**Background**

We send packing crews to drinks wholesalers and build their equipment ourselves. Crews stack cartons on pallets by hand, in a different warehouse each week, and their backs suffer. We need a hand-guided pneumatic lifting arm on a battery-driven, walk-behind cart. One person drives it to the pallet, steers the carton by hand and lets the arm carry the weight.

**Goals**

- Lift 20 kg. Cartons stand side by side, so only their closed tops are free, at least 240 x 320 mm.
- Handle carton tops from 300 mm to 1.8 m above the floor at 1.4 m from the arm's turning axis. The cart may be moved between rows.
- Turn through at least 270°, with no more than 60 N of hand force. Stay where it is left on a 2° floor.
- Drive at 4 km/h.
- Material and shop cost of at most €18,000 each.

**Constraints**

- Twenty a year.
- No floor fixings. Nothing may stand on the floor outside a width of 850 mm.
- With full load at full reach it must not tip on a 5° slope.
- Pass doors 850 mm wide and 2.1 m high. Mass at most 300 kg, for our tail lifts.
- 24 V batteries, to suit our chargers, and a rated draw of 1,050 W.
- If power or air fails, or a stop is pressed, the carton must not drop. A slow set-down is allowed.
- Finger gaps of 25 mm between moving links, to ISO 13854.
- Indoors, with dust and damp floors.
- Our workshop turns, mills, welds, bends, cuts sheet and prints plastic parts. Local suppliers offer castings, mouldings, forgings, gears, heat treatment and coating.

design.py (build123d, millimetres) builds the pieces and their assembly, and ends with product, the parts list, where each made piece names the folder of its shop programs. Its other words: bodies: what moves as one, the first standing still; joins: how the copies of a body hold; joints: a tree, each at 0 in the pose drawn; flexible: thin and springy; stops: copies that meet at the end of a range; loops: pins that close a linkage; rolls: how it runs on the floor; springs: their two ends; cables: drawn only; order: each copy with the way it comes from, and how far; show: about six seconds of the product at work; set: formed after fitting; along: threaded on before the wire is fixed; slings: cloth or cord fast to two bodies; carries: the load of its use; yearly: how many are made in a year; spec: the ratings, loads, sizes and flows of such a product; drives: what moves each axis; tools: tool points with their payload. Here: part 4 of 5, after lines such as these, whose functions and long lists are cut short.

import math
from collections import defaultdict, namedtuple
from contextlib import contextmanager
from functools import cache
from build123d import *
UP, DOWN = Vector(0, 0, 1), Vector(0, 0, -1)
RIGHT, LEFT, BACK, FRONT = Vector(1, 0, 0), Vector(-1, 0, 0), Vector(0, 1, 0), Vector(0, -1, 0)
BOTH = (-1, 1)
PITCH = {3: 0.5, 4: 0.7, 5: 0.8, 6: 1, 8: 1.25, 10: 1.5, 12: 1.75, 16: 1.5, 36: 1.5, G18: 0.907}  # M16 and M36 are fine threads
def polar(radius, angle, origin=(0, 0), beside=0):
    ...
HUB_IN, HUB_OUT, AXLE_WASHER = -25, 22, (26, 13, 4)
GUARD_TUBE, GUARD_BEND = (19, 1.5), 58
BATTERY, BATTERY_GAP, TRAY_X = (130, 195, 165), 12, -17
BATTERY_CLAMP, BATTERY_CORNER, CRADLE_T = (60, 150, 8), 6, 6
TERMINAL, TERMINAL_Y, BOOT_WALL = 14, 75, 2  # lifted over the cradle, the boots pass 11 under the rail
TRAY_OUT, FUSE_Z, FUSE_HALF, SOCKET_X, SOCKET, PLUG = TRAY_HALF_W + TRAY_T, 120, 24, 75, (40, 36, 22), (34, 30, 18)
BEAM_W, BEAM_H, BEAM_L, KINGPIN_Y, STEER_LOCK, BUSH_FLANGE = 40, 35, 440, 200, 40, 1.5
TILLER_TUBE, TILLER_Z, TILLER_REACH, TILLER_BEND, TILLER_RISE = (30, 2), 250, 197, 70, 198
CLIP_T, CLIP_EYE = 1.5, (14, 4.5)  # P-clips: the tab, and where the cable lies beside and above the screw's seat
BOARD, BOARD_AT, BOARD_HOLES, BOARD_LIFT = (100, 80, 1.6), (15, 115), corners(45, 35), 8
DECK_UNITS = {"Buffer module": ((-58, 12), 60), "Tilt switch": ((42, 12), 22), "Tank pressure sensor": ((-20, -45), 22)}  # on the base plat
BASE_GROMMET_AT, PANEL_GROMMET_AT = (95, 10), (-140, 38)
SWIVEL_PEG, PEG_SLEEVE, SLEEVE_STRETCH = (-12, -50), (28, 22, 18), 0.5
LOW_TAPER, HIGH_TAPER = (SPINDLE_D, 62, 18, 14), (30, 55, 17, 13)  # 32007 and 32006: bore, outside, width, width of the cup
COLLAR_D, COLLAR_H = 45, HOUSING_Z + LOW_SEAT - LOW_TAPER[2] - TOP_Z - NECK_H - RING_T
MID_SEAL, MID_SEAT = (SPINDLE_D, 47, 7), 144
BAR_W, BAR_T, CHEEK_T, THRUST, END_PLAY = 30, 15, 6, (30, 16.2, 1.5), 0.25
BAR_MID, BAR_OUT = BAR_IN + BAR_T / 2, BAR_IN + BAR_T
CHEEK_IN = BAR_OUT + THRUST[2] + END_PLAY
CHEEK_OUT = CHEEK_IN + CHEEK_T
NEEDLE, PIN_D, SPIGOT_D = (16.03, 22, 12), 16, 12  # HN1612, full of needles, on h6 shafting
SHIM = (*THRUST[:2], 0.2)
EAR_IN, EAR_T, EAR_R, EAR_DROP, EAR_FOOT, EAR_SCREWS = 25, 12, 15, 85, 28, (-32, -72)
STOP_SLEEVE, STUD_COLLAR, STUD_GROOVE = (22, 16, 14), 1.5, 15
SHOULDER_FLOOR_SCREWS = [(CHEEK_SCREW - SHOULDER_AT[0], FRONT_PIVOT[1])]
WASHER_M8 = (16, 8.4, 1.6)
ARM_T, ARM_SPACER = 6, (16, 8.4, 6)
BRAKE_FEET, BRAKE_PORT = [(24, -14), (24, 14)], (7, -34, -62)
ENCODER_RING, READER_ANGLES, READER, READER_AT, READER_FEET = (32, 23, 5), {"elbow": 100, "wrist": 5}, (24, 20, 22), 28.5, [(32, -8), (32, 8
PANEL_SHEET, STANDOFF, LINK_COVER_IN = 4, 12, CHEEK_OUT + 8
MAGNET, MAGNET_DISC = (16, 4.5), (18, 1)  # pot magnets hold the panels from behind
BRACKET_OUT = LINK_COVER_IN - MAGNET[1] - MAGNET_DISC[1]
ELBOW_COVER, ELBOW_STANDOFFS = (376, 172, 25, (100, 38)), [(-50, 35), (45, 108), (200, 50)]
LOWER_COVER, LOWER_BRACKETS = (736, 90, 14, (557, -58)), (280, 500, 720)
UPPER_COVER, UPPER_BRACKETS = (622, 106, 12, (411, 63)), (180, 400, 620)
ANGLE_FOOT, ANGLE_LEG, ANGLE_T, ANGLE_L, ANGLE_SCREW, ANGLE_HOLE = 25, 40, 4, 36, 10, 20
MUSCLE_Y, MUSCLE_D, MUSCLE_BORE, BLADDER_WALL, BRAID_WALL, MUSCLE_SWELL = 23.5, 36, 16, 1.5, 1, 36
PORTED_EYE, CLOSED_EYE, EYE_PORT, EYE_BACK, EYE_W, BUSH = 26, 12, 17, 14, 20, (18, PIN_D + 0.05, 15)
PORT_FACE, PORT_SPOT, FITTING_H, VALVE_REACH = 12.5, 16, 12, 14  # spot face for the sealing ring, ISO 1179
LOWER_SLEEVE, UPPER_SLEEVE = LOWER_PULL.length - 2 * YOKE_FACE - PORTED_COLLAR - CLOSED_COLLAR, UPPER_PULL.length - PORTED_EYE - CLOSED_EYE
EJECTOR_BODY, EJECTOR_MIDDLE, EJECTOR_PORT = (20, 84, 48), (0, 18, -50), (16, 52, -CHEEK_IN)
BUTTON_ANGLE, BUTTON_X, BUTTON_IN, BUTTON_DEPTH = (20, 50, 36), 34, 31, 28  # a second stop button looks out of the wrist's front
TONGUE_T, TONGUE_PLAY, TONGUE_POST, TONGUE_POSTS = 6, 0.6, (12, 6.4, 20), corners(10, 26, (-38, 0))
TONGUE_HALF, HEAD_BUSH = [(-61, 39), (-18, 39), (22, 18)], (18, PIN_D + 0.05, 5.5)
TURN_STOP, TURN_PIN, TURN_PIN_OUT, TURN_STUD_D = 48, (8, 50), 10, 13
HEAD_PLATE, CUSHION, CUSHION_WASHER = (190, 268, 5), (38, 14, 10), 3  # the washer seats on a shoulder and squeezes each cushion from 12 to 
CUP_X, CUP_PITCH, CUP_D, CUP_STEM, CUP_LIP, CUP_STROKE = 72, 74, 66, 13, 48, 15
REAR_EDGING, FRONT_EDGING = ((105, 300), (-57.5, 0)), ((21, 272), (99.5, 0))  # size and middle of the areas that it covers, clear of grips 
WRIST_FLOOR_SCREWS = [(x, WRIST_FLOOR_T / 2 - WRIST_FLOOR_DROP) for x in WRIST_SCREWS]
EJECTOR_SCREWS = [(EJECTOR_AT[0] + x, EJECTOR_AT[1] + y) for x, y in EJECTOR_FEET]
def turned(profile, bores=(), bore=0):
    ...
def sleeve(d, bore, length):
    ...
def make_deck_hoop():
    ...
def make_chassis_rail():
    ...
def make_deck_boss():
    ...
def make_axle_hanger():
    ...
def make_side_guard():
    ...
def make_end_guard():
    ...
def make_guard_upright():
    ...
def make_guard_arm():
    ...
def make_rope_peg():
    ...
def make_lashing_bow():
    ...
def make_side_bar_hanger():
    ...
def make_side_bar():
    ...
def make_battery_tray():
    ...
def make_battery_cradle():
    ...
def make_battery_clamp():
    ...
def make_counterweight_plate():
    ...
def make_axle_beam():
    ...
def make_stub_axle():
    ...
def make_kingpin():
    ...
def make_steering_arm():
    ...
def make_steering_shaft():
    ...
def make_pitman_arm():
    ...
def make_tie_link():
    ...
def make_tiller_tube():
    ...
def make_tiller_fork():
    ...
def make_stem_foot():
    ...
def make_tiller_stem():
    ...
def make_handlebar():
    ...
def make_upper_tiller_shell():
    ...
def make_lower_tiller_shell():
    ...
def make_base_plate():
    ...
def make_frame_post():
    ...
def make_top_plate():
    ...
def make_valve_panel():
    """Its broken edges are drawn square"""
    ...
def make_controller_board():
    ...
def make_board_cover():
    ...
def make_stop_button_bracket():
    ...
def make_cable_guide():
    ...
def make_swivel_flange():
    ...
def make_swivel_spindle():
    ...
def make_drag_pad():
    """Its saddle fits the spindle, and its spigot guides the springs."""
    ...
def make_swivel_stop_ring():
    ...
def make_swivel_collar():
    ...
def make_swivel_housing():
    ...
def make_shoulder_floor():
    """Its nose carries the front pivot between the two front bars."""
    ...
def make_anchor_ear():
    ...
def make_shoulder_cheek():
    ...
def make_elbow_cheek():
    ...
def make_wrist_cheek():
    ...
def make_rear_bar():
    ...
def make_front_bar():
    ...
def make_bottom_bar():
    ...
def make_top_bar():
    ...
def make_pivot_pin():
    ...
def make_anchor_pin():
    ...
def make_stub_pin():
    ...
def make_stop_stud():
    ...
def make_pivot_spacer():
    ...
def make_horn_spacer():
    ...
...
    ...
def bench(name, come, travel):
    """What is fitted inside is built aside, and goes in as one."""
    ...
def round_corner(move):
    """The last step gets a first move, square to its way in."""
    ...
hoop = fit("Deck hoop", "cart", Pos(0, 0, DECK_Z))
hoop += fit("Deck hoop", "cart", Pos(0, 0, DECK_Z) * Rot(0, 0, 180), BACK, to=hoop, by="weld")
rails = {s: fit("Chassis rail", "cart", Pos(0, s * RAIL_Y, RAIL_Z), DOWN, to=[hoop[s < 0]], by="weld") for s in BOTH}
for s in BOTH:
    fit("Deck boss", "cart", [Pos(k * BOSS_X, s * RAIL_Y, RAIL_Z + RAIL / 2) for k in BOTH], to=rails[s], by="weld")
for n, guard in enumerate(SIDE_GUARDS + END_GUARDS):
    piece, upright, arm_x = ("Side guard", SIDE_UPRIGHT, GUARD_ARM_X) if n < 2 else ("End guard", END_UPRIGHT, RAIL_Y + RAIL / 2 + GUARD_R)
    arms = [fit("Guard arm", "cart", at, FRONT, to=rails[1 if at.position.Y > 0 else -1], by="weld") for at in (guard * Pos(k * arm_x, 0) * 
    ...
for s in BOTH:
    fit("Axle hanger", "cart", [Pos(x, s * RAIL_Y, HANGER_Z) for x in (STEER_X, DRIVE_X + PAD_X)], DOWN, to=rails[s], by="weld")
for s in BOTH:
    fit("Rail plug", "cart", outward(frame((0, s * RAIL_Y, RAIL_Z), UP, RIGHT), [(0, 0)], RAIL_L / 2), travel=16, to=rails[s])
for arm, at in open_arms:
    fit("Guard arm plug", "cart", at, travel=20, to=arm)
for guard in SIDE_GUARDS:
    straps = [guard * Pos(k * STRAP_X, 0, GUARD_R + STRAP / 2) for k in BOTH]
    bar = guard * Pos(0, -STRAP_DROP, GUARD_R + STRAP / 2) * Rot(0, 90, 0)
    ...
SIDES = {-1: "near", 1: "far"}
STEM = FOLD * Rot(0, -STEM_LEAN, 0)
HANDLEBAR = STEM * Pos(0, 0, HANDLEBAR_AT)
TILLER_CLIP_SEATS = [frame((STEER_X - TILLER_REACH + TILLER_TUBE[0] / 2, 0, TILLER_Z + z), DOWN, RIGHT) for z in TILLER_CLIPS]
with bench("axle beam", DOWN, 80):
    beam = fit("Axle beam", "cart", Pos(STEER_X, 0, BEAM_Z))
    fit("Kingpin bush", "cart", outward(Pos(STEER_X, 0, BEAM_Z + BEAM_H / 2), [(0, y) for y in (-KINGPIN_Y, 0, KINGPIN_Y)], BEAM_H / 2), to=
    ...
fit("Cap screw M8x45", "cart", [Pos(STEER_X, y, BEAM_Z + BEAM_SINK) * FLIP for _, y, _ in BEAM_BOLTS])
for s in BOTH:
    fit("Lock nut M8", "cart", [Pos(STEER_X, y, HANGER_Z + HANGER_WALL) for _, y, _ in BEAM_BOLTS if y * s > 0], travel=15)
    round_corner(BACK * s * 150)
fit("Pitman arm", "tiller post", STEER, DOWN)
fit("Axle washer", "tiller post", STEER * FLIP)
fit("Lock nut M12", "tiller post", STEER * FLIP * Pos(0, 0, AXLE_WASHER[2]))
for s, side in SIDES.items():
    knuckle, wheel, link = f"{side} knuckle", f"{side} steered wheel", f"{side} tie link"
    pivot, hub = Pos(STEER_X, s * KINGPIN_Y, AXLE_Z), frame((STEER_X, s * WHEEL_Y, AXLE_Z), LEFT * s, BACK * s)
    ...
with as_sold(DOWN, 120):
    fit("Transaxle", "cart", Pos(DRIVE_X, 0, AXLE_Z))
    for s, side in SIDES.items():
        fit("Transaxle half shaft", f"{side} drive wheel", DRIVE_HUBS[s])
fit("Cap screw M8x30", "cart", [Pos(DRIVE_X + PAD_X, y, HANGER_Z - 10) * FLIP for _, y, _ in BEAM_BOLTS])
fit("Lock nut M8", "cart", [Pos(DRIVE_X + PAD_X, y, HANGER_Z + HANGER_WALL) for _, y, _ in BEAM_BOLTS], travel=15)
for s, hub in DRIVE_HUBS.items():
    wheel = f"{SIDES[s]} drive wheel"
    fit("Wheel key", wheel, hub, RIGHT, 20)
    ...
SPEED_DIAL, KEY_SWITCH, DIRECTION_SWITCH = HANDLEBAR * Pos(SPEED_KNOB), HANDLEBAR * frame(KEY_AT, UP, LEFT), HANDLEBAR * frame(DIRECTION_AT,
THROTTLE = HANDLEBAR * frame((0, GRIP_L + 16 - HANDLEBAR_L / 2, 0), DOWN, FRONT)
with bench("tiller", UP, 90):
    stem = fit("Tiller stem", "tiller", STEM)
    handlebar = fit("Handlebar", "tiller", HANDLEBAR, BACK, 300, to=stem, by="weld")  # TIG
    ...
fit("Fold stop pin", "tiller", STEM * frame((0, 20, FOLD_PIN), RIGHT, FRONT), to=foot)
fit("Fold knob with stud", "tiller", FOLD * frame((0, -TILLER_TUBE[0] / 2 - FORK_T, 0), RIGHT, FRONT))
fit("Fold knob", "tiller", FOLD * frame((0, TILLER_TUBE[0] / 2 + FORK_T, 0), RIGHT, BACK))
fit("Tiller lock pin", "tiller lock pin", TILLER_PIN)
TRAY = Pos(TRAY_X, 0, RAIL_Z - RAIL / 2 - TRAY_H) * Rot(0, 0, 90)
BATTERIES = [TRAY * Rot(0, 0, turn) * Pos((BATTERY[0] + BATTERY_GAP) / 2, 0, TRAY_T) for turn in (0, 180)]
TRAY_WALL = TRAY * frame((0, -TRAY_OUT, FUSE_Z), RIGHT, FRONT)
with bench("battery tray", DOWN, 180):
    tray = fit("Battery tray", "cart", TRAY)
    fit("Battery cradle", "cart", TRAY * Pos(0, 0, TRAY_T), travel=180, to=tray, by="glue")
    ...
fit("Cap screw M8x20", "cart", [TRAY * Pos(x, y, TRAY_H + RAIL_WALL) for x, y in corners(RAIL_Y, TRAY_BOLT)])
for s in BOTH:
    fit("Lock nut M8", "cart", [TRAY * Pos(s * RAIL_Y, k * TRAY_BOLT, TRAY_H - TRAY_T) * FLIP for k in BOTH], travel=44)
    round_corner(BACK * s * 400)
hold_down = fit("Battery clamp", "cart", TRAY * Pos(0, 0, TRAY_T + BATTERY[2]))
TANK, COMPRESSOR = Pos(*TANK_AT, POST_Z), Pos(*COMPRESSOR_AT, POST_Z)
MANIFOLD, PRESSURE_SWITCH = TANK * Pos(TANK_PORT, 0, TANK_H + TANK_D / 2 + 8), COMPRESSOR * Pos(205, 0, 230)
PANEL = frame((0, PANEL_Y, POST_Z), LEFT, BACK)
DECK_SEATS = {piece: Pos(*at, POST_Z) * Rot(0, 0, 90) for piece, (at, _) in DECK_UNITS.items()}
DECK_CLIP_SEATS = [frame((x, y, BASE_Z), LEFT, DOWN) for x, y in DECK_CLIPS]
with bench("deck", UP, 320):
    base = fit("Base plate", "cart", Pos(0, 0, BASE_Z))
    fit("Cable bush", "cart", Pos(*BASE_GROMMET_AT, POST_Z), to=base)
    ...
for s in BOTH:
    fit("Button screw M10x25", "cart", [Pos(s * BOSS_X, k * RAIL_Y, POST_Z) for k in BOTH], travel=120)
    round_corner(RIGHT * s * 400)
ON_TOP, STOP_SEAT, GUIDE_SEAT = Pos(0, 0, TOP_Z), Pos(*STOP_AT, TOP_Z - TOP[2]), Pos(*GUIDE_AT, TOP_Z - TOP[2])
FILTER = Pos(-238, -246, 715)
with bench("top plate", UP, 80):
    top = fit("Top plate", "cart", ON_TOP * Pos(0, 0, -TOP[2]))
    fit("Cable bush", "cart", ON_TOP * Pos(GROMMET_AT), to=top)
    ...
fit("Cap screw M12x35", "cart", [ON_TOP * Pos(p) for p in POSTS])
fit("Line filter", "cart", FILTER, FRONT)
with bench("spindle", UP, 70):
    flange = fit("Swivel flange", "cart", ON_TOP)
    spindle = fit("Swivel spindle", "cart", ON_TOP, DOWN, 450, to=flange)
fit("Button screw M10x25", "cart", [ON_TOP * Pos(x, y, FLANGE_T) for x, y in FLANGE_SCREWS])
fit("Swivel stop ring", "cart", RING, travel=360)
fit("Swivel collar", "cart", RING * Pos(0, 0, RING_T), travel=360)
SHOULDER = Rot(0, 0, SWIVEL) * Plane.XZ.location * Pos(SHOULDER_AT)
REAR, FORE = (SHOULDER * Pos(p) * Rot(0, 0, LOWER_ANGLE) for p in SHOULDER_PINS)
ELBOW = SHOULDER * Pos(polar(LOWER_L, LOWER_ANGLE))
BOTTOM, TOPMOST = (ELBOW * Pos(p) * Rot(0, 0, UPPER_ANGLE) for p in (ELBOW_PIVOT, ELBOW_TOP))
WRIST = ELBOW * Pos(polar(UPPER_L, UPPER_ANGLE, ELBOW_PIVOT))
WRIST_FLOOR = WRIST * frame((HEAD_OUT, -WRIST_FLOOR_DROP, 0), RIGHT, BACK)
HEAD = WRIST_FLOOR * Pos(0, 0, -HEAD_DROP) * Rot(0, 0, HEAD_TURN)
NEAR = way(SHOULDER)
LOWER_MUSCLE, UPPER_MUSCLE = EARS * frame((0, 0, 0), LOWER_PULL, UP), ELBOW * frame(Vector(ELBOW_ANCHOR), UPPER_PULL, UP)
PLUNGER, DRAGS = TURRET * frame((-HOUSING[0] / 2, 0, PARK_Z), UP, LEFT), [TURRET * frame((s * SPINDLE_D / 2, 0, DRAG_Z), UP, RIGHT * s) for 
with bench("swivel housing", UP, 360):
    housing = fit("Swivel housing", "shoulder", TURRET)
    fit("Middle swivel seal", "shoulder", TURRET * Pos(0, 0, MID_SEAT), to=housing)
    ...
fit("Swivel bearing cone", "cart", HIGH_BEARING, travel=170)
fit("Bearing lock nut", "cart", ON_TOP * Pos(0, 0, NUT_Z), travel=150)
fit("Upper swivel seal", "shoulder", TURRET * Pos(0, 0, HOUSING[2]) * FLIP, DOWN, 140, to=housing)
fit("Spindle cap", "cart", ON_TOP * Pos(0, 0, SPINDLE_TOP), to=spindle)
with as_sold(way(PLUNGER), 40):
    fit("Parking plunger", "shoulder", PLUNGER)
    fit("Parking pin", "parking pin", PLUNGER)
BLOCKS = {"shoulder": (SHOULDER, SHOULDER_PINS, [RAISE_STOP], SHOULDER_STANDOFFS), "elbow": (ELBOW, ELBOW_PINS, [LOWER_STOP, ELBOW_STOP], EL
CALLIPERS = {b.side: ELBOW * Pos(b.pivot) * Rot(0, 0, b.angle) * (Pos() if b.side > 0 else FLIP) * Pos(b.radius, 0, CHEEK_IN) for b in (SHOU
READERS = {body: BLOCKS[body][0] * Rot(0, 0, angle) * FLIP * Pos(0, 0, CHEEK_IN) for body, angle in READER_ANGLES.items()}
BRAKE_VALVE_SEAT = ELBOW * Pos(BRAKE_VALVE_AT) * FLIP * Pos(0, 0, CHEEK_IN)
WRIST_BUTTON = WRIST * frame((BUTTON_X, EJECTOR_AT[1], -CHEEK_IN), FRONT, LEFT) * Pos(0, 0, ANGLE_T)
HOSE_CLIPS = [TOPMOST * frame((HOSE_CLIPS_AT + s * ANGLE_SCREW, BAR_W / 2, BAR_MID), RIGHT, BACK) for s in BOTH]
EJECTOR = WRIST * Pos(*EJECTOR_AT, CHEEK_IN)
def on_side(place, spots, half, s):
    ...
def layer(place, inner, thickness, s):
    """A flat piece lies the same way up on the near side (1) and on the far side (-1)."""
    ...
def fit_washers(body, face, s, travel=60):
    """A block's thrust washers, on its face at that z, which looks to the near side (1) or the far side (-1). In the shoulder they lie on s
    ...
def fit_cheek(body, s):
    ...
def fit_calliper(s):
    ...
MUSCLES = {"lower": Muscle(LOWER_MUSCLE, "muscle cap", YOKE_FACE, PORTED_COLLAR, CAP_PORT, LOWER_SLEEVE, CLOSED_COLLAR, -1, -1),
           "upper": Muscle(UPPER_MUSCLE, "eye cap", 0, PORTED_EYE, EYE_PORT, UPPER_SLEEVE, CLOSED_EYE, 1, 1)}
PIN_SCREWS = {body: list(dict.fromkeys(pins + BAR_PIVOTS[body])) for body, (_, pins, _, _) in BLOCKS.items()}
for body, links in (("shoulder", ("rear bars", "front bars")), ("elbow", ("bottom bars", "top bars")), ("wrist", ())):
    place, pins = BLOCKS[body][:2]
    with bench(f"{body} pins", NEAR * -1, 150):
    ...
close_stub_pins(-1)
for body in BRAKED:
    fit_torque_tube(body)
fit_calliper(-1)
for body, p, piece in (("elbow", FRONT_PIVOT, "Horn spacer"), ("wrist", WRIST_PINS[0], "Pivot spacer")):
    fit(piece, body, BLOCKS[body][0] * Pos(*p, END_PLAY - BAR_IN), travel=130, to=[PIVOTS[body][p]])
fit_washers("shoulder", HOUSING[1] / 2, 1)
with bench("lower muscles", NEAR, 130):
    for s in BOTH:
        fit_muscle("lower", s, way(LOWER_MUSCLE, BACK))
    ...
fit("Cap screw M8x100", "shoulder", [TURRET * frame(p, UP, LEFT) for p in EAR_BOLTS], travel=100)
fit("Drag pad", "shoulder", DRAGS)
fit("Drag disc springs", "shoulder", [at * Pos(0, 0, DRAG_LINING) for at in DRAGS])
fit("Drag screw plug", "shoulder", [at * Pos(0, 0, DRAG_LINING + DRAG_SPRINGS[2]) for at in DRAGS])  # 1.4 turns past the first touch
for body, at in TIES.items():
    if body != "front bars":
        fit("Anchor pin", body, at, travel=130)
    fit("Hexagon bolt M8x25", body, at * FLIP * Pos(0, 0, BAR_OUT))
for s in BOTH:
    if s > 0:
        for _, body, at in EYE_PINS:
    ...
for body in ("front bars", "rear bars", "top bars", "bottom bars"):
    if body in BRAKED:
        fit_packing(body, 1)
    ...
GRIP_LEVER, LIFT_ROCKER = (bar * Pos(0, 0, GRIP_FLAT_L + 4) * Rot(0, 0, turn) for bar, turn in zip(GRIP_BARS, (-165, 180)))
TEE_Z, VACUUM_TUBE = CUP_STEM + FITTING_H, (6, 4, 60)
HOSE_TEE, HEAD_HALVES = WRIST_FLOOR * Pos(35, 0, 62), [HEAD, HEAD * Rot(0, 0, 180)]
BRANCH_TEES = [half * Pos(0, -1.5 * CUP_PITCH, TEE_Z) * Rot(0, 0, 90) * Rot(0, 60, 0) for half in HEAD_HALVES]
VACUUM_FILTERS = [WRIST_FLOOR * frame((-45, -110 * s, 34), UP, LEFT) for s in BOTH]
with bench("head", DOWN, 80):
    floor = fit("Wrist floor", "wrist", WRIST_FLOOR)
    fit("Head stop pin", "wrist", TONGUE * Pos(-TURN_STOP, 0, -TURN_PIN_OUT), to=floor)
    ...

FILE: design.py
fit("Button screw M6x16 with thread lock", "wrist", on_side(WRIST, WRIST_FLOOR_SCREWS, CHEEK_OUT, -1))

# ---- Near cheeks, tube clips and the white panels
for body, (place, _, _, _) in BLOCKS.items():
    fit_washers(body, CHEEK_IN, -1)
    fit_cheek(body, 1)
    fit("Pin screw", body, on_side(place, PIN_SCREWS[body], CHEEK_OUT, 1))
fit_calliper(1)
fit("Vacuum ejector", "wrist", EJECTOR, RIGHT)
fit("Button screw M4x12", "wrist", on_side(WRIST, EJECTOR_SCREWS, CHEEK_OUT, 1))
fit("Button screw M8x20 with thread lock", "shoulder", on_side(SHOULDER, SHOULDER_FLOOR_SCREWS, CHEEK_OUT, 1))
fit("Button screw M6x16 with thread lock", "wrist", on_side(WRIST, WRIST_FLOOR_SCREWS, CHEEK_OUT, 1))
fit("Hose tee", "wrist", HOSE_TEE, RIGHT)
fit("Vacuum filter", "wrist", VACUUM_FILTERS, RIGHT)
for half, at in zip(HEAD_HALVES, BRANCH_TEES):
    feeds = []
    for s in BOTH:
        branch = fit("Cup branch", "head", half * Pos(s * CUP_X, -1.5 * CUP_PITCH, CUP_STEM) * Rot(0, 0, 90 if s > 0 else 0), travel=10)
        for place, ends in ((frame((s * CUP_X, -CUP_PITCH, TEE_Z), RIGHT, BACK), branch + [elbows.pop(0)]), (frame((s * CUP_X / 2, -1.5 * CUP_PITCH, TEE_Z), UP, RIGHT), branch)):
            tube = fit("Vacuum tube", "head", half * place * Pos(0, 0, -VACUUM_TUBE[2] / 2), to=ends)
            STEPS[-1][-1] = {"put": tube, "in_place": "threaded"}
        feeds += tube
    fit("Branch tee", "head", at, LEFT, to=feeds)
LOWER_CLIPS = [REAR * frame((x, BAR_W / 2, -BAR_MID), RIGHT, BACK) for x in (300, 550, 800)]
UPPER_CLIPS = [TOPMOST * frame((x, BAR_W / 2, -BAR_MID), RIGHT, BACK) for x in (160, 360, 580)]
fit("Tube clip", "rear bars", LOWER_CLIPS, to=["Rear bar-1"], by="glue")
fit("Tube clip", "top bars", UPPER_CLIPS, to=["Top bar-1"], by="glue")
COVERS = [("Lower link cover", "rear bars", REAR, [(x, -BAR_W / 2 - ANGLE_HOLE) for x in LOWER_BRACKETS], BRACKET_OUT),
          ("Upper link cover", "bottom bars", BOTTOM, [(x, BAR_W / 2 + ANGLE_HOLE) for x in UPPER_BRACKETS], BRACKET_OUT),
          *[(f"{body.capitalize()} cover", body, place, spots, CHEEK_OUT + STANDOFF) for body, (place, _, _, spots) in BLOCKS.items()]]
for piece, body, place, spots, seat in COVERS:
    for s in BOTH:
        if body in BLOCKS:
            fit("Cover standoff", body, on_side(place, spots, CHEEK_OUT, s))
        magnets = fit("Pot magnet", body, on_side(place, spots, seat, s))
        with bench(f"{SIDES[-s]} {piece.lower()}", NEAR * s, 200):
            cover = fit(piece, body, layer(place, seat + MAGNET[1] + MAGNET_DISC[1], PANEL_SHEET, s))
            discs = fit("Magnet disc", body, on_side(place, spots, seat + MAGNET[1], s), DOWN, to=cover, by="glue")
            if body == "elbow" and s > 0:  # the lid comes off with the near panel
                fit("Elbow lid", body, place * Pos(ELBOW_COVER[3]) * frame((0, ELBOW_COVER[1] / 2, 0), RIGHT, BACK), to=cover, by="glue")
        JOINS += [[*pair, "magnet"] for pair in zip(magnets, discs)]

# ---- The batteries get their leads and boots on the bench. They go in last, from the sides, while their clamp is held up; it is bolted from below, and they are plugged in
for k, at in enumerate(BATTERIES, 1):
    with bench(f"battery {k}", UP, CRADLE_T + 1):
        fit("Terminal boot", "cart", [at * Pos(0, s * TERMINAL_Y, BATTERY[2]) for s in BOTH], to=fit("Battery", "cart", at))
    round_corner(way(at, RIGHT) * 200)
    STEPS[-1][-1]["aside"] = {hold_down[0]: UP * (CRADLE_T + 2)}
fit("Battery bolt", "cart", TRAY * FLIP, travel=200)

# ======== Tubes and cables
WORLD = Pos()
LANES = [(-3.6, 5.4), (3.6, 5.4), (-3.6, 12.6), (3.6, 12.6)]  # four places in a tube clip, in which the tubes slide


def via(body, place, *points):
    return [(body, spot(place, *p)) for p in points]


def cable(d, *runs, finish="black rubber"):
    """A smooth line through the points of several runs."""
    stations = [station for run in runs for station in run]
    legs = [(b[1] - a[1]).normalized() for a, b in zip(stations, stations[1:])]
    ways = [(a + b).normalized() for a, b in zip([legs[0], *legs], [*legs, legs[-1]])]
    return {"d": d, "finish": finish, "through": [[body, point, heading] for (body, point), heading in zip(stations, ways)]}


def on_cart(*points):
    return via("cart", WORLD, *points)


def on_panel(*points):
    return via("cart", PANEL, *points)


def to_shoulder(k):
    """Round a hanging loop with 500 of slack for swivel, shoulder and elbow, up through the guide, and in at the back of the shoulder."""
    side, rise = 7.2 * (k % 2), 7.5 * (k // 2)
    return (on_cart((-265, 288 + rise, 660 - side), (-330 + side, 298 + rise, 570), (-300 + side, 300 + rise, 440 + side), (-190 - side, 304 + rise, 425 + side), (-131 - side, 312 + rise, 540), (-120 - side, 290 + rise, 680))
            + via("cart", GUIDE_SEAT, (3.6 - side, rise - 5, -25), (3.6 - side, rise - 9, 14))
            + on_cart((-140 - side, 215, 835 + rise), (-175 - side, 130, 850 + rise))
            + via("shoulder", SHOULDER, (-150, 10 + rise, side - 3.6 - BAR_MID), (-70, 75 + rise, side - 3.6 - BAR_MID)))


def up_lower_link(k):
    across, high = LANES[k]
    return to_shoulder(k) + via("shoulder", SHOULDER, (0, 115 + 1.2 * high, across - BAR_MID)) + [p for clip in LOWER_CLIPS for p in via("rear bars", clip, (-10, -across, high), (10, -across, high))]


def along_upper_link(k):
    return [p for clip in UPPER_CLIPS for p in via("top bars", clip, (0, *LANES[k]))]


def through_clips(body, seats):
    return [p for at in seats for p in via(body, at, (0, *CLIP_EYE))]


def valve_port(link, ahead, across):
    """A point in line with the ports of a pair of muscles' valves."""
    m = MUSCLES[link]
    return via(f"{link} muscle anchor", m.place, (m.face + m.port + m.bow * ahead, PORT_FACE + FITTING_H, across))


def jumper(link):
    """A half circle of tube from one muscle's valve to the other's."""
    bow = [polar(MUSCLE_Y, angle, (VALVE_REACH + 8, 0)) for angle in range(-90, 91, 45)]
    return cable(6, *[valve_port(link, *p) for p in [(VALVE_REACH, -MUSCLE_Y), *bow, (VALVE_REACH, MUSCLE_Y)]])


def down_to_deck(k):
    """From the face of the valve panel through its bush, under the compressor and down through the base plate."""
    x = 8.4 * (k - 1.5)
    return on_panel((PANEL_GROMMET_AT[0] - x, 40, 24), (PANEL_GROMMET_AT[0] - x, 36, -8)) + on_cart((130 + x, 160, 366), (100 + x, 70, 374), (95 + x, 30, 380), (95 + x, 10, 352), (95 + x, 4, 328))


BLUE_TUBE, CLEAR_HOSE = "#4c8fe0 plastic", "#d8dcd2 plastic"
AIR_LINES = [
    cable(8, via("cart", PRESSURE_SWITCH, (142, 0, -12), (142, 0, -60)), on_cart((335, 90, 410), (240, -30, 385), (150, -45, 385)), via("cart", DECK_SEATS["Tank pressure sensor"], (0, -17, 30))),
    cable(8, via("cart", DECK_SEATS["Tank pressure sensor"], (0, 17, 30)), on_cart((-100, -45, 385), (-170, -45, 395), (-212, -35, 460), (-212, -30, 620)), via("cart", MANIFOLD, (0, 115, 20), (0, 92, 20))),
    cable(8, via("cart", COMPRESSOR, (-99, 0, 348), (100, 0, 350), (150, -20, 310), (152, -25, 230), (152, -25, 180)), finish="copper"),
    cable(6, via("cart", MANIFOLD, (-26, 0, 20), (-45, -4, 18), (-58, -30, 8), (-42, -56, 8), (-27, -61, 28)), via("cart", FILTER, (0, 0, -24))),
    cable(6, via("cart", FILTER, (0, 0, 24), (2, 0, 60)), on_cart((-228, -215, 815), (-228, -60, 830), (-240, 85, 807), (-240, 124, 806))),
    cable(6, on_cart((-240, 176, 806), (-243, 200, 807), (-268, 214, 810), (-288, 188, 815), (-280, 90, 835), (-295, 45, 828), (-313, 32, 817), (-315, 16, 816))),
    cable(6, via("cart", MANIFOLD, (0, -48, 20), (4, -72, 18), (40, -92, 16), (78, -72, 70)), on_cart((-145, -232, 808), (-190, -80, 835), (-240, 20, 850), (-295, 22, 846), (-313, 42, 826), (-315, 59, 816))),
    cable(6, on_cart((-315, -56, 816), (-310, -100, 816), (-255, -215, 806), (-228, -262, 768), (-198, -262, 760), (-185, -228, 804), (-205, -60, 812), (-195, 130, 825), (-192, 170, 822), (-192, 185, 786), (-198, 200, 700)), on_panel((125, 235, 12), (113, 180, 12), (113, 150, 12))),
    cable(6, on_cart((-315, 131, 816), (-310, 155, 824), (-275, 172, 848), (-205, 192, 840), (-180, 190, 812), (-178, 188, 786), (-185, 180, 715), (-255, 215, 640)), on_panel((276, 205, 16), (276, 145, 16))),
    cable(6, on_panel((276, 85, 14), (276, 66, 14), (269, 48, 13), (252, 41, 12), (235, 48, 11), (228, 62, 11), (228, 71, 11))),
    cable(6, on_panel((276, 85, 25), (276, 60, 24), (262, 34, 18), (229, 26, 13), (196, 34, 11), (182, 56, 11), (182, 71, 11))),
    cable(6, on_panel((204, 159, 11), (204, 168, 11), (197, 184, 11), (181, 191, 11), (165, 184, 11), (158, 166, 11), (158, 150, 11))),
    cable(6, on_panel((250, 159, 11), (246, 185, 11), (220, 209, 11), (187, 214, 11), (158, 206, 11), (139, 182, 11), (136, 150, 11))),
    cable(6, on_panel((158, 150, 25), (159, 180, 27), (180, 235, 40)), to_shoulder(4)[:-1], via("shoulder", SHOULDER, (-105, 105, -44), (-72, 178, -36), (0, 214, -30)),
          via("lower muscle anchor", LOWER_MUSCLE, (82, 68, -28), (106, 62, -26), (114, 45, -25), (105, 29, -24)), valve_port("lower", -25, -MUSCLE_Y), valve_port("lower", -VALVE_REACH, -MUSCLE_Y)),
    jumper("lower"),
    cable(6, on_panel((136, 150, 25), (138, 180, 27), (160, 235, 36)), up_lower_link(3), via("rear bars", REAR, (875, 33, -30), (925, 37, 0)), via("elbow", ELBOW, (12, 56, 23), (70, 86, 25), (130, 102, 24)),
          valve_port("upper", -32, MUSCLE_Y), valve_port("upper", -VALVE_REACH, MUSCLE_Y)),
    jumper("upper"),
    cable(4, on_panel((86, 150, 24), (88, 180, 25), (110, 235, 28)), up_lower_link(0), via("rear bars", REAR, (875, 25, -41), (915, 34, -27)), via("elbow", ELBOW, (-26, 56, -36), (-4, 74, -50)), via("elbow", BRAKE_VALVE_SEAT, (-13, 0, -12))),
    cable(4, via("elbow", BRAKE_VALVE_SEAT, (0, -10, -24), (0, -11, -36)), via("elbow", ELBOW, (32, 98, -10), (18, 111, 0)), via("elbow", CALLIPERS[1], (7, -48, -62), BRAKE_PORT)),
    cable(4, via("elbow", BRAKE_VALVE_SEAT, (0, 10, -24), (0, 11, -36)), via("elbow", ELBOW, (38, 50, -10), (46, 20, -3), (60, 3, -2)), via("elbow", CALLIPERS[-1], (7, -48, -62), BRAKE_PORT)),
    # The ejector's tube arches between the wrist covers, which gives it the length for the upper link's whole travel.
    cable(6, on_panel((104, 150, 24), (106, 180, 25), (130, 235, 28)), up_lower_link(1), via("rear bars", REAR, (875, 24, -28), (925, 26, -4)), via("elbow", ELBOW, (20, 50, 10), (75, 82, 0), (130, 99, -28)),
          via("top bars", TOPMOST, (0, 23, -43), (90, 21, -49)), along_upper_link(0)[:2], via("top bars", TOPMOST, (430, 21, -42), (530, 22, 28), (585, 20, 40)), through_clips("top bars", HOSE_CLIPS),
          via("top bars", TOPMOST, (650, 21, 38), (690, 29, 16)), via("wrist", WRIST, (-15, 172, 3), (13, 170, 7), (34, 158, 17), (43, 141, 23), (44, 124, 24)), finish=CLEAR_HOSE),
    cable(6, on_panel((41, 150, 20), (43, 164, 20), (43, 186, 20), (58, 222, 26), (110, 260, 38)), up_lower_link(2), via("rear bars", REAR, (875, 35, -43), (905, 38, -42)), via("elbow", ELBOW, (-33, 17, -46)), via("elbow", READERS["elbow"], (30, -10, -16))),
    cable(6, via("elbow", READERS["elbow"], (30, 10, -16)), via("elbow", ELBOW, (30, 36, -49), (52, 46, -51)), via("elbow", BRAKE_VALVE_SEAT, (24, 11, -12))),
    cable(4, via("elbow", BRAKE_VALVE_SEAT, (35, -5, -6)), via("elbow", ELBOW, (96, 87, -57), (111, 90, -59), (124, 90, -66.5), (137, 87, -73.5), (155, 79, -73))),
    cable(6, via("elbow", BRAKE_VALVE_SEAT, (35, 0, -16)), via("elbow", ELBOW, (100, 84, -47), (150, 104, -50)), via("top bars", TOPMOST, (0, 23, -54), (90, 21, -57)), along_upper_link(1),
          via("top bars", TOPMOST, (650, 22, -54), (730, 30, -44), (768, 31, -22)), via("wrist", WRIST, (42, 133, -6), (44, 124, -4))),
    cable(4, via("wrist", WRIST, (44, 40, -3), (43, 24, -5), (38, 9, -20)), via("wrist", READERS["wrist"], (35, 0, -READER[2]))),
    cable(4, via("wrist", READERS["wrist"], (22, 0, -READER[2])), via("wrist", WRIST, (19, 7, -27), (6, 19, -19), (-14, 35, -22), (-20, 52, -28), (-9, 63, -32)), via("wrist", WRIST_BUTTON, (0, BUTTON_IN, BUTTON_DEPTH - ANGLE_T))),
    cable(10, via("wrist", EJECTOR, EJECTOR_PORT, (35, 39, -CHEEK_IN), (48, 10, -CHEEK_IN)), via("wrist", HOSE_TEE, (0, 0, 10)), finish=CLEAR_HOSE),
    cable(5, via("wrist", WRIST, (54, 108, 20), (100, 108, 14), (148, 75, 4), (152, 25, 0)), via("head", HEAD, (96, -70, 62), (102, -132, 30), (84, -153, -1), (50, -155, -12)), via("head", GRIP_LEVER, (30, 9, 6))),
    cable(3, via("head", GRIP_LEVER, (24, 4, -3)), via("head", HEAD, (24, -131, -3), (26, -100, -3), (28, 0, -3), (27, 100, -3), (38, 132, -7), (58, 138, -2)), via("head", LIFT_ROCKER, (22, 9, 4))),
    # Each blue tube passes its filter and crosses to the other end of the head, which gives it the length for the head's whole turn.
    *[cable(6, via("wrist", HOSE_TEE, (0, -6 * s, 0), (0, -30 * s, 0), (-8, -80 * s, -10), (-32, -106 * s, -24)), via("wrist", at, (0, 0, -14)), finish=BLUE_TUBE) for s, at in zip(BOTH, VACUUM_FILTERS)],
    *[cable(6, via("wrist", at, (0, 0, 14)), via("wrist", WRIST_FLOOR, (-80, -110 * s, 32), (-94, -108 * s, 16), (-86, -100 * s, -3), (-50, -86 * s, -8), (4 * s + 8, -62 * s, -10), (4 * s + 32, -8 * s, -6), (4 * s + 24, 40 * s, -3)),
            via("head", tee, (4, 7 * s, 40), (0, 0, 22)), finish=BLUE_TUBE) for s, at, tee in zip(BOTH, VACUUM_FILTERS, BRANCH_TEES)],
]

LEADS = [
    *[cable(7, via("cart", TRAY, (s * 80, k * TERMINAL_Y, 176), (s * 135, k * TERMINAL_Y - 4, 176), (s * (178 + 5 * k), 45 * k - 45, 164)),
            via("cart", TRAY_WALL, (s * (184 + 6 * k), 8 * k + 14, -6 - 4 * k), (s * 158, 8 * k + 2, 10), (s * 129, 8 * k, 11)), finish="red rubber" if k == s else "black rubber") for s in BOTH for k in BOTH],
    *[cable(7, via("cart", TRAY_WALL, (55 * s, -8, 11), (13 * s, -8, 11)), finish="red rubber") for s in BOTH],
    cable(7, on_panel((-82, 34, 22), (-112, 32, 40)), down_to_deck(1), on_cart((112, 14, 306), (138, 18, 294), (140, 20, 256)), via("cart", TRAY_WALL, (32, 14, 14), (55, 8, 11)), finish="red rubber"),
    cable(7, on_panel((-82, 54, 20), (-98, 60, 20), (-104, 75, 20)), finish="red rubber"),
    cable(7, on_panel((-118, 75, 30), (-120, 56, 42)), down_to_deck(0), on_cart((106, -12, 306), (138, -18, 294), (140, -20, 256)), via("cart", TRAY_WALL, (-32, 14, 14), (-55, 8, 11))),
    cable(4, on_panel((-245, 30, 14), (-205, 18, 14), (-150, 13, 14), (-112, 16, 13), (-82, 28, 12)), finish="red rubber"),
    cable(4, on_panel((-245, 44, 14), (-205, 48, 13), (-168, 58, 12), (-150, 78, 12), (-133, 85, 12))),
    cable(3, on_panel((-250, 53, 24), (-250, 67, 24))),
    cable(8, on_panel((-200, 67, 30), (-180, 48, 46)), down_to_deck(3), on_cart((135, 0, 305), (260, 0, 280), (293, 0, 226))),
    cable(5, on_panel((-170, 67, 30), (-156, 54, 42)), down_to_deck(2), on_cart((110, -35, 322), (150, -125, 332), (160, -215, 336), (140, -246, 340)), through_clips("cart", DECK_CLIP_SEATS[::-1]),
          on_cart((-155, -244, 339), (-250, -190, 333), (-300, -182, 305), (-345, -190, 265), (-370, -160, 260), (-374, -100, 262)), via("tiller post", WORLD, (-420, -34, 270), (-490, -8, 274), (-538, 10, 325), (-547, 14, 380)), through_clips("tiller post", TILLER_CLIP_SEATS), via("tiller post", WORLD, (-546, 13, 446)),
          via("tiller", STEM, (44, 0, 20), (22, 14, 90), (6, 20, 150), (-8, 18, 220), (-8, 18, 310)), via("tiller", HANDLEBAR, (-13, 27, -56), (-14, 28, -28), (-24, 20, -8), (-32, 2, 8)), via("tiller", SPEED_DIAL, (0, 0, -16))),
    cable(3, via("tiller", THROTTLE, (28, 0, -3)), via("tiller", HANDLEBAR, (-4, -110, -32), (-17, -66, -44), (-20, -50, -32), (-20, -50, -16), (-28, -22, 4)), via("tiller", SPEED_DIAL, (0, -3, -16))),
    cable(3, via("tiller", KEY_SWITCH, (0, 0, -22)), via("tiller", HANDLEBAR, (-26, -26, 13)), via("tiller", SPEED_DIAL, (0, -4, -14))),
    cable(3, via("tiller", DIRECTION_SWITCH, (0, 0, -22)), via("tiller", HANDLEBAR, (-26, 26, 13)), via("tiller", SPEED_DIAL, (0, 4, -14))),
    cable(7, on_panel((-97, 115, 20), (-88, 115, 20)), finish="red rubber"),
    cable(7, on_panel((-70, 139, 30), (-82, 185, 34), (-165, 200, 34), (-190, 163, 30)), finish="red rubber"),
    cable(7, on_panel((-133, 115, 20), (-165, 115, 20))),
    cable(8, on_panel((-122, 155, 20), (-130, 205, 18)), via("cart", PRESSURE_SWITCH, (-25, 75, 48), (-10, 35, 50))),
    cable(5, on_panel((-106, 155, 16), (-92, 186, 16), (-35, 192, 18), (-20, 170, 20), (-20, 150, 20))),
    cable(4, on_panel((-60, 139, 20), (-48, 176, 26), (-18, 182, 24), (-10, 166, 20), (-10, 150, 20))),
    cable(5, via("cart", STOP_SEAT, (0, 0, -47), (0, 0, -90)), on_panel((-15, 230, 24), (0, 180, 20), (0, 150, 20))),
    cable(5, on_panel((13, 150, 20), (14, 185, 22), (40, 238, 32), (105, 280, 50)), to_shoulder(5)[:-1], via("shoulder", SHOULDER, (-104, 76, -52), (-82, 98, -38)), via("shoulder", PLUNGER, (-2, 18, 9))),
    cable(4, via("shoulder", PLUNGER, (5, 13, 8)), via("shoulder", SHOULDER, (-77, 150, -17), (-62, 175, -21), (-20, 178, -24), (14, 173, -34), (28, 145, -41), (40, 121, -41), (56, 113, -41))),
    cable(5, on_panel((14, 80, 20), (13, 64, 23), (0, 50, 38), (-40, 52, 56), (-90, 56, 58), (-126, 52, 50), (-139, 49, 24), (-140, 46, -8)), on_cart((120, 203, 390), (100, 165, 370), (77, 80, 370), (52, 46, 370)),
          via("cart", DECK_SEATS["Tilt switch"], (16, 0, 15))),
    cable(5, via("cart", DECK_SEATS["Tilt switch"], (8, 16, 15)), via("cart", DECK_SEATS["Buffer module"], (8, -54, 15))),
    cable(4, via("cart", DECK_SEATS["Buffer module"], (-28, -38, 44)), via("cart", DECK_SEATS["Tank pressure sensor"], (12, 0, 44))),
    *[cable(5, on_panel((x, 80, 20), (x, 58, 20), (x + 22, low, 22), ((x + end) / 2, low, 23), (end - 22, low, 24), (end, top - 18, 24), (end, top, 24))) for x, low, end, top in ((47, 42, 99, 80), (32, 36, 195, 71), (-4, 30, 243, 71), (-18, 24, 147, 80))],
]


# ======== Parts list
def male(d, start, end, pitch=None, at=(0, 0)):
    return {"male": True, "d": d, "pitch": pitch or PITCH[d], "from": [*at, start], "to": [*at, end]}


def female(*sizes, **more):
    return {**male(*sizes, **more), "male": False}


def made(folder, material, finish, *threads):
    return {"folder": folder, "material": material, "finish": finish, **({"threads": threads} if threads else {})}


def unit(name, material, finish, grams, *threads):
    return {"bought": name, "material": material, "finish": finish, "grams": grams, **({"threads": threads} if threads else {})}


def hinge(name, on, moves, place, axis=UP, span=None, drawn=0, **more):
    """A hinge about an axis of a frame; its range is counted from the angle at which it is drawn."""
    return {"name": name, "type": "hinge", "on": on, "moves": moves, "at": place.position, "axis": way(place, axis), **({"range": [a - drawn for a in span]} if span else {}), **more}


def slide(name, on, moves, place, axis, travel, **more):
    return {"name": name, "type": "slide", "on": on, "moves": moves, "at": place.position, "axis": way(place, axis), "range": [0, travel], **more}


def closes(first, second, place):
    return {"between": [first, second], "at": place.position, "axis": way(place)}


ALUMINIUM, STEEL, STRONG_STEEL = "aluminium 6061-T6", "mild steel S235", "structural steel S355"
BLUE, BLACK, WHITE = "#1446b4 paint", "black paint", "#f0eee8 plastic"
WHEEL = "pneumatic wheel 3.00-4, 260 x 85, grey block tread on a split aluminium rim, 150 kg"
TRANSAXLE = "twin transaxle: two gear motors 24 V 200 W, each 16.9 N m after its 30:1 gears, with encoder, suppression and a 1.5 N m power-off brake with release lever"
AIR_TANK = "certified portable air tank 25 l, 0.9 MPa, with gauge, safety valve, drain and couplers"
AIR_COMPRESSOR = "oil-free air compressor 24 V 450 W, 0.8 MPa, with 8 l receiver, check valve and pressure switch"
REGULATOR = "relieving pressure regulator 0.05 to 0.7 MPa with gauge, foot and 6 mm push-in ports"
LOWER_HOSE, UPPER_HOSE = (f"rubber tube 16 x 19 overbraided with polyester at {angle} degrees, cut to length" for angle in (17, 16))
OIL_DAMPER = "adjustable hydraulic damper 28, stroke 130, 3 kN, damped in and free out, eyes 16"
ENCODER = "absolute magnetic ring encoder 32 with reader, 5 V, analogue output"
CUP = "bellows suction cup 66 mm, 2.5 folds, nitrile, stroke 15 to an inner support, M16 stem with G1/8 port and flow check valve, pull-off 145 N"
INDEX_PLUNGER = "index plunger M16 x 1.5 with rest position, hardened pin 10, stroke 10, and a switch 24 V 1 A that closes when the pin is home"
BATTERY_CONNECTOR = "touch-safe keyed battery connector, two poles, 120 A, plug and surface socket"

if __name__ == "__main__":
    def copies(piece, shape):
        return [place * shape for place in PLACES[piece]]

    assembly = Compound(children=[
        *copies("Deck hoop", make_deck_hoop()),  # Deck hoop
        *copies("Chassis rail", make_chassis_rail()),  # Chassis rail
        *copies("Deck boss", make_deck_boss()),  # Deck boss
        *copies("Axle hanger", make_axle_hanger()),  # Axle hanger
        *copies("Guard arm", make_guard_arm()),  # Guard arm
        *copies("Side guard", make_side_guard()),  # Side guard
        *copies("End guard", make_end_guard()),  # End guard
        *copies("Guard upright", make_guard_upright()),  # Guard upright
        *copies("Rope peg", make_rope_peg()),  # Rope peg
        *copies("Lashing bow", make_lashing_bow()),  # Lashing bow
        *copies("Side bar hanger", make_side_bar_hanger()),  # Side bar hanger
        *copies("Side bar", make_side_bar()),  # Side bar
        *copies("Battery tray", make_battery_tray()),  # Battery tray
        *copies("Battery cradle", make_battery_cradle()),  # Battery cradle
        *copies("Battery clamp", make_battery_clamp()),  # Battery clamp
        *copies("Counterweight plate", make_counterweight_plate()),  # Counterweight plate
        *copies("Axle beam", make_axle_beam()),  # Axle beam
        *copies("Stub axle", make_stub_axle()),  # Stub axle
        *copies("Kingpin", make_kingpin()),  # Kingpin
        *copies("Steering arm", make_steering_arm()),  # Steering arm
        *copies("Steering shaft", make_steering_shaft()),  # Steering shaft
        *copies("Pitman arm", make_pitman_arm()),  # Pitman arm
        *copies("Tie link", make_tie_link()),  # Tie link
        *copies("Tiller tube", make_tiller_tube()),  # Tiller tube
        *copies("Tiller fork", make_tiller_fork()),  # Tiller fork
        *copies("Stem foot", make_stem_foot()),  # Stem foot
        *copies("Tiller stem", make_tiller_stem()),  # Tiller stem
        *copies("Handlebar", make_handlebar()),  # Handlebar
        *copies("Upper tiller shell", make_upper_tiller_shell()),  # Upper tiller shell
        *copies("Lower tiller shell", make_lower_tiller_shell()),  # Lower tiller shell
        *copies("Base plate", make_base_plate()),  # Base plate
        *copies("Frame post", make_frame_post()),  # Frame post
        *copies("Top plate", make_top_plate()),  # Top plate
        *copies("Valve panel", make_valve_panel()),  # Valve panel
        *copies("Controller board", make_controller_board()),  # Controller board
        *copies("Board cover", make_board_cover()),  # Board cover
        *copies("Stop button bracket", make_stop_button_bracket()),  # Stop button bracket
        *copies("Cable guide", make_cable_guide()),  # Cable guide
        *copies("Swivel flange", make_swivel_flange()),  # Swivel flange
        *copies("Swivel spindle", make_swivel_spindle()),  # Swivel spindle
        *copies("Swivel stop ring", make_swivel_stop_ring()),  # Swivel stop ring
        *copies("Swivel collar", make_swivel_collar()),  # Swivel collar
        *copies("Drag pad", make_drag_pad()),  # Drag pad
        *copies("Swivel housing", make_swivel_housing()),  # Swivel housing
        *copies("Shoulder floor", make_shoulder_floor()),  # Shoulder floor
        *copies("Anchor ear", make_anchor_ear()),  # Anchor ear
        *copies("Shoulder cheek", make_shoulder_cheek()),  # Shoulder cheek
        *copies("Elbow cheek", make_elbow_cheek()),  # Elbow cheek
        *copies("Wrist cheek", make_wrist_cheek()),  # Wrist cheek
        *copies("Rear bar", make_rear_bar()),  # Rear bar
        *copies("Front bar", make_front_bar()),  # Front bar
        *copies("Bottom bar", make_bottom_bar()),  # Bottom bar
        *copies("Top bar", make_top_bar()),  # Top bar
        *copies("Pivot pin", make_pivot_pin()),  # Pivot pin
        *copies("Anchor pin", make_anchor_pin()),  # Anchor pin
        *copies("Stub pin", make_stub_pin()),  # Stub pin
        *copies("Pivot spacer", make_pivot_spacer()),  # Pivot spacer
        *copies("Horn spacer", make_horn_spacer()),  # Horn spacer
        *copies("Yoke spacer", make_yoke_spacer()),  # Yoke spacer
        *copies("Ear spacer", make_ear_spacer()),  # Ear spacer
        *copies("Damper spacer", make_damper_spacer()),  # Damper spacer
        *copies("Short eye spacer", make_short_eye_spacer()),  # Short eye spacer
        *copies("Long eye spacer", make_long_eye_spacer()),  # Long eye spacer
        *copies("Middle spacer", make_middle_spacer()),  # Middle spacer
        *copies("Stop stud", make_stop_stud()),  # Stop stud
        *copies("Brake sector", make_brake_sector()),  # Brake sector
        *copies("Shoulder brake sector", make_shoulder_brake_sector()),  # Shoulder brake sector
        *copies("Torque tube", make_torque_tube()),  # Torque tube
        *copies("Torque arm", make_torque_arm()),  # Torque arm
        *copies("Reach horn", make_reach_horn()),  # Reach horn
        *copies("Reach cam", make_reach_cam()),  # Reach cam
        *copies("Panel bracket", make_panel_bracket()),  # Panel bracket
        *copies("Wrist button bracket", make_wrist_button_bracket()),  # Wrist button bracket
        *copies("Shoulder cover", make_shoulder_cover()),  # Shoulder cover
        *copies("Elbow cover", make_elbow_cover()),  # Elbow cover
        *copies("Elbow lid", make_elbow_lid()),  # Elbow lid
        *copies("Wrist cover", make_wrist_cover()),  # Wrist cover
        *copies("Lower link cover", make_lower_link_cover()),  # Lower link cover
        *copies("Upper link cover", make_upper_link_cover()),  # Upper link cover
        *copies("Muscle yoke", make_muscle_yoke()),  # Muscle yoke
        *copies("Ported muscle cap", make_ported_muscle_cap()),  # Ported muscle cap
        *copies("Closed muscle cap", make_closed_muscle_cap()),  # Closed muscle cap
        *copies("Ported eye cap", make_ported_eye_cap()),  # Ported eye cap
        *copies("Closed eye cap", make_closed_eye_cap()),  # Closed eye cap
        *copies("Muscle ferrule", make_muscle_ferrule()),  # Muscle ferrule
        *copies("Wrist floor", make_wrist_floor()),  # Wrist floor
        *copies("Head tongue", make_head_tongue()),  # Head tongue
        *copies("Head spindle", make_head_spindle()),  # Head spindle
        *copies("Cushion seat", make_cushion_seat()),  # Cushion seat
        *copies("Cup plate", make_cup_plate()),  # Cup plate
        *copies("Grip bar", make_grip_bar()),  # Grip bar
        *copies("Cap screw M3x6", screw("ISO4762", 3, 6)),  # Cap screw M3x6
        *copies("Cap screw M6x12", screw("ISO4762", 6, 12)),  # Cap screw M6x12
        *copies("Cap screw M8x20", screw("ISO4762", 8, 20)),  # Cap screw M8x20
        *copies("Cap screw M8x30", screw("ISO4762", 8, 30)),  # Cap screw M8x30
        *copies("Cap screw M8x35", screw("ISO4762", 8, 35)),  # Cap screw M8x35
        *copies("Cap screw M8x45", screw("ISO4762", 8, 45)),  # Cap screw M8x45
        *copies("Cap screw M8x100", screw("ISO4762", 8, 100)),  # Cap screw M8x100
        *copies("Cap screw M12x35", screw("ISO4762", 12, 35)),  # Cap screw M12x35
        *copies("Cap screw M12x210", screw("ISO4762", 12, 210)),  # Cap screw M12x210
        *copies("Button screw M4x8", screw("ISO7380", 4, 8)),  # Button screw M4x8
        *copies("Button screw M4x12", screw("ISO7380", 4, 12)),  # Button screw M4x12
        *copies("Button screw M4x30", screw("ISO7380", 4, 30)),  # Button screw M4x30
        *copies("Button screw M4x40", screw("ISO7380", 4, 40)),  # Button screw M4x40
        *copies("Button screw M6x16 with thread lock", screw("ISO7380", 6, 16)),  # Button screw M6x16 with thread lock
        *copies("Button screw M6x25", screw("ISO7380", 6, 25)),  # Button screw M6x25
        *copies("Button screw M6x45", screw("ISO7380", 6, 45)),  # Button screw M6x45
        *copies("Button screw M8x20 with thread lock", screw("ISO7380", 8, 20)),  # Button screw M8x20 with thread lock
        *copies("Button screw M10x25", screw("ISO7380", 10, 25)),  # Button screw M10x25
        *copies("Hexagon bolt M8x20", screw("ISO4017", 8, 20)),  # Hexagon bolt M8x20
        *copies("Hexagon bolt M8x25", screw("ISO4017", 8, 25)),  # Hexagon bolt M8x25
        *copies("Lock nut M4", lock_nut(4)),  # Lock nut M4
        *copies("Lock nut M6", lock_nut(6)),  # Lock nut M6
        *copies("Lock nut M8", lock_nut(8)),  # Lock nut M8
        *copies("Lock nut M12", lock_nut(12)),  # Lock nut M12
        *copies("Battery bolt", screw("ISO4762", 8, 190)),  # Battery bolt
        *copies("Countersunk screw M6x40", countersunk_screw(6, 40)),  # Countersunk screw M6x40
        *copies("Shell screw", turned([(0.4, -38), (2.1, -34.6), (2.1, 0), (4, 0), (4, 2), (2.6, 3.5)])),  # Shell screw
        *copies("Washer M8", sleeve(*WASHER_M8)),  # Washer M8
        *copies("Steering stop pin", dowel(8, 24)),  # Steering stop pin
        *copies("Fold stop pin", dowel(6, 40)),  # Fold stop pin
        *copies("Head stop pin", dowel(*TURN_PIN)),  # Head stop pin
        *copies("Wheel bearing outer ring", bearing_ring((20, 42, 12), True)),  # Wheel bearing outer ring
        *copies("Wheel bearing inner ring", bearing_ring((20, 42, 12), False)),  # Wheel bearing inner ring
        *copies("Pin screw", screw("ISO7380", 6, 12, (18, 1.6))),  # Pin screw
        *copies("Stub pin screw", screw("ISO7380", 6, 12, (26, 1.6))),  # Stub pin screw
        *copies("Kingpin screw", screw("ISO4017", 8, 16, (28, 2.5))),  # Kingpin screw
        *copies("Tie link screw", make_shoulder_screw()),  # Tie link screw
        *copies("Wheel key", make_parallel_key()),  # Wheel key
        *copies("Axle washer", sleeve(*AXLE_WASHER)),  # Axle washer
        *copies("Wheel bearing spacer", sleeve(26, 20.2, HUB_OUT - HUB_IN - 24)),  # Wheel bearing spacer
        *copies("Kingpin bush", flanged_bush(20, 23, 16.5, 30, BUSH_FLANGE)),  # Kingpin bush
        *copies("Tie link bush", flanged_bush(10, 12, 9, 18, 1)),  # Tie link bush
        *copies("Yoke bush", sleeve(*BUSH)),  # Yoke bush
        *copies("Needle bearing", sleeve(NEEDLE[1], NEEDLE[0], NEEDLE[2])),  # Needle bearing
        *copies("Thrust washer", sleeve(*THRUST)),  # Thrust washer
        *copies("Pivot shim", sleeve(*SHIM)),  # Pivot shim
        *copies("Head bush", sleeve(*HEAD_BUSH)),  # Head bush
        *copies("Tongue post", sleeve(*TONGUE_POST)),  # Tongue post
        *copies("Torque arm spacer", sleeve(*ARM_SPACER)),  # Torque arm spacer
        *copies("Swivel bearing cup", taper_cup(*HIGH_TAPER)),  # Swivel bearing cup
        *copies("Swivel bearing cone", taper_cone(*HIGH_TAPER)),  # Swivel bearing cone
        *copies("Lower swivel bearing cup", taper_cup(*LOW_TAPER)),  # Lower swivel bearing cup
        *copies("Lower swivel bearing cone", taper_cone(*LOW_TAPER)),  # Lower swivel bearing cone
        *copies("Bearing lock nut", make_bearing_nut()),  # Bearing lock nut
        *copies("Lower swivel seal", lip_seal(COLLAR_D, LOW_TAPER[1], 7)),  # Lower swivel seal
        *copies("Middle swivel seal", lip_seal(*MID_SEAL)),  # Middle swivel seal
        *copies("Upper swivel seal", lip_seal(28, HIGH_TAPER[1], 8)),  # Upper swivel seal
        *copies("Spindle cap", make_spindle_cap()),  # Spindle cap
        *copies("Drag disc springs", make_drag_springs()),  # Drag disc springs
        *copies("Drag screw plug", make_drag_plug()),  # Drag screw plug
        *copies("Parking plunger", make_parking_plunger()),  # Parking plunger
        *copies("Parking pin", make_parking_pin()),  # Parking pin
        *copies("Stop sleeve", sleeve(*STOP_SLEEVE)),  # Stop sleeve
        *copies("Swivel peg sleeve", sleeve(*PEG_SLEEVE)),  # Swivel peg sleeve
        *copies("Cover standoff", standoff(4, 7, STANDOFF, 6)),  # Cover standoff
        *copies("Board standoff", standoff(3, 5.5, BOARD_LIFT, 6)),  # Board standoff
        *copies("Pot magnet", make_pot_magnet()),  # Pot magnet
        *copies("Magnet disc", make_magnet_disc()),  # Magnet disc
        *copies("Rail plug", make_rail_plug()),  # Rail plug
        *copies("Guard arm plug", round_plug(*GUARD_TUBE)),  # Guard arm plug
        *copies("Tiller tube plug", round_plug(*TILLER_TUBE)),  # Tiller tube plug
        *copies("Cable bush", make_snap_bush()),  # Cable bush
        *copies("Tube clip", make_tube_clip()),  # Tube clip
        *copies("P-clip", make_p_clip()),  # P-clip
        *copies("Tyre", make_tyre()),  # Tyre
        *copies("Wheel rim", make_wheel_rim()),  # Wheel rim
        *copies("Steered wheel disc", wheel_disc(False)),  # Steered wheel disc
        *copies("Drive wheel disc", wheel_disc(True)),  # Drive wheel disc
        *copies("Transaxle", make_transaxle()),  # Transaxle
        *copies("Transaxle half shaft", make_half_shaft()),  # Transaxle half shaft
        *copies("Battery", make_battery()),  # Battery
        *copies("Terminal boot", make_terminal_boot()),  # Terminal boot
        *copies("Battery socket", boxed_unit(FUSE_HALF, SOCKET)),  # Battery socket
        *copies("Battery plug", make_battery_plug()),  # Battery plug
        *copies("Fold knob with stud", fold_knob(52)),  # Fold knob with stud
        *copies("Fold knob", fold_knob(0)),  # Fold knob
        *copies("Tiller lock pin", make_tiller_pin()),  # Tiller lock pin
        *copies("Tiller grip", make_grip()),  # Tiller grip
        *copies("Throttle lever", make_lever_switch()),  # Throttle lever
        *copies("Speed dial", make_speed_dial()),  # Speed dial
        *copies("Speed dial nut", thin_nut(10, 13, 2.5)),  # Speed dial nut
        *copies("Key switch", make_key_switch()),  # Key switch
        *copies("Key switch nut", thin_nut(12, 15, 2.5)),  # Key switch nut
        *copies("Direction switch", make_direction_switch()),  # Direction switch
        *copies("Direction switch nut", thin_nut(12, 15, 2.5)),  # Direction switch nut
        *copies("Air tank", make_air_tank()),  # Air tank
        *copies("Tank foot", make_rubber_foot()),  # Tank foot
        *copies("Tank manifold", make_tank_manifold()),  # Tank manifold
        *copies("Tank gauge", make_gauge()),  # Tank gauge
        *copies("Tank gauge dial", make_gauge_dial()),  # Tank gauge dial
        *copies("Compressor receiver", make_compressor_receiver()),  # Compressor receiver
        *copies("Compressor foot", make_rubber_foot()),  # Compressor foot
        *copies("Compressor motor", make_compressor_motor()),  # Compressor motor
        *copies("Compressor pump", make_compressor_pump()),  # Compressor pump
        *copies("Compressor end bell", make_compressor_end_bell()),  # Compressor end bell
        *copies("Compressor pressure switch", make_pressure_switch()),  # Compressor pressure switch
        *copies("Line filter", make_line_filter()),  # Line filter
        *copies("Pressure regulator", make_regulator()),  # Pressure regulator
        *copies("Regulator knob", make_regulator_knob()),  # Regulator knob
        *copies("Regulator gauge", make_gauge()),  # Regulator gauge
        *copies("Regulator gauge dial", make_gauge_dial()),  # Regulator gauge dial
        *copies("Shut-off valve", make_hand_valve()),  # Shut-off valve
        *copies("Shut-off valve knob", make_hand_valve_knob()),  # Shut-off valve knob
        *copies("Cart driver", panel_unit("Cart driver", (110, 96, 38), [(x, 0, 3, 90, 6) for x in range(-45, 46, 15)])),  # Cart driver
        *copies("Fuse block", panel_unit("Fuse block", (36, 80, 36), [(0, y, 26, 8, 8) for y in (-22, 0, 22)])),  # Fuse block
        *copies("Battery fuse", boxed_unit(FUSE_HALF, (26, 36, 22))),  # Battery fuse
        *copies("Main switch", panel_unit("Main switch", (44, 40, 30), [(0, 0, 34, 10, 14)])),  # Main switch
        *copies("Charge socket", panel_unit("Charge socket", (30, 30, 34))),  # Charge socket
        *copies("Muscle air filter", panel_unit("Muscle air filter", (16, 60, 26))),  # Muscle air filter
        *copies("Cord grip", make_cord_grip()),  # Cord grip
        *copies("Contactor", panel_unit("Contactor", (36, 48, 42))),  # Contactor
        *copies("Valve manifold", panel_unit("Valve manifold", (46, 70, 28), [(x, 0, 18, 60, 24) for x in (-11, 11)])),  # Valve manifold
        *copies("Blocking valves", panel_unit("Blocking valves", (46, 70, 28), [(x, 0, 18, 60, 24) for x in (-11, 11)])),  # Blocking valves
        *copies("Proportional regulator", panel_unit("Proportional regulator", (40, 88, 44), [(0, -10, 30, 40, 4)])),  # Proportional regulator
        *copies("Buffer module", boxed_unit(DECK_UNITS["Buffer module"][1], (56, 108, 100))),  # Buffer module
        *copies("Tilt switch", boxed_unit(DECK_UNITS["Tilt switch"][1], (32, 32, 26))),  # Tilt switch
        *copies("Tank pressure sensor", make_tank_pressure_sensor()),  # Tank pressure sensor
        *copies("Emergency stop button", make_stop_button()),  # Emergency stop button
        *copies("Stop button nut", thin_nut(22, 27, 6)),  # Stop button nut
        *copies("Wrist stop button", make_wrist_stop_button()),  # Wrist stop button
        *copies("Wrist button nut", thin_nut(16, 19, 5)),  # Wrist button nut
        *copies("Lower muscle bladder", muscle_bladder(LOWER_SLEEVE)),  # Lower muscle bladder
        *copies("Lower muscle braid", muscle_braid(LOWER_SLEEVE)),  # Lower muscle braid
        *copies("Upper muscle bladder", muscle_bladder(UPPER_SLEEVE)),  # Upper muscle bladder
        *copies("Upper muscle braid", muscle_braid(UPPER_SLEEVE)),  # Upper muscle braid
        *copies("Hose-burst valve", air_fitting([LEFT, RIGHT], reach=VALVE_REACH)),  # Hose-burst valve
        *copies("Hose-burst elbow", air_fitting([RIGHT], reach=VALVE_REACH)),  # Hose-burst elbow
        *copies("Brake calliper", make_brake_calliper()),  # Brake calliper
        *copies("Brake valve", make_brake_valve()),  # Brake valve
        *copies("Shoulder load pin", load_pin(2 * (EAR_IN + EAR_T))),  # Shoulder load pin
        *copies("Elbow load pin", load_pin(2 * CHEEK_OUT)),  # Elbow load pin
        *copies("Damper tube", make_damper_tube()),  # Damper tube
        *copies("Damper rod", make_damper_rod()),  # Damper rod

        *copies("Encoder ring", sleeve(*ENCODER_RING)),  # Encoder ring
        *copies("Encoder reader", make_encoder_reader()),  # Encoder reader
        *copies("Vacuum ejector", make_ejector()),  # Vacuum ejector
        *copies("Hose tee", union_tee(10)),  # Hose tee
        *copies("Vacuum filter", make_line_filter()),  # Vacuum filter
        *copies("Suction cup stem", make_cup_stem()),  # Suction cup stem
        *copies("Suction cup", make_suction_cup()),  # Suction cup
        *copies("Rear head edging", head_edging(*REAR_EDGING)),  # Rear head edging
        *copies("Front head edging", head_edging(*FRONT_EDGING)),  # Front head edging
        *copies("Cup nut", thin_nut(16, 24, 6)),  # Cup nut
        *copies("Branch tee", union_tee(6)),  # Branch tee
        *copies("Cup branch", air_fitting([RIGHT, BACK])),  # Cup branch
        *copies("Vacuum tube", sleeve(*VACUUM_TUBE)),  # Vacuum tube
        *copies("Cup elbow", air_fitting([FRONT])),  # Cup elbow
        *copies("Rubber cushion", sleeve(*CUSHION)),  # Rubber cushion
        *copies("Cushion washer", sleeve(CUSHION[0], WASHER_M8[1], CUSHION_WASHER)),  # Cushion washer
        *copies("Head grip", make_grip()),  # Head grip
        *copies("Vacuum lever switch", make_lever_switch()),  # Vacuum lever switch
        *copies("Lift rocker", make_lift_rocker()),  # Lift rocker
    ])

product = {
    "name": "Mobile air-muscle balancer arm with suction head on an electric cart",
    "yearly": 20,
    "pieces": {
        "Deck hoop": made("deck_hoop", STEEL, BLUE),
        "Chassis rail": made("chassis_rail", STEEL, BLUE),
        "Deck boss": made("deck_boss", STEEL, BLUE),
        "Axle hanger": made("axle_hanger", STEEL, BLUE),
        "Guard arm": made("guard_arm", STEEL, BLUE),
        "Side guard": made("side_guard", STEEL, BLUE),
        "End guard": made("end_guard", STEEL, BLUE),
        "Guard upright": made("guard_upright", STEEL, BLUE),
        "Rope peg": made("rope_peg", STEEL, BLUE),
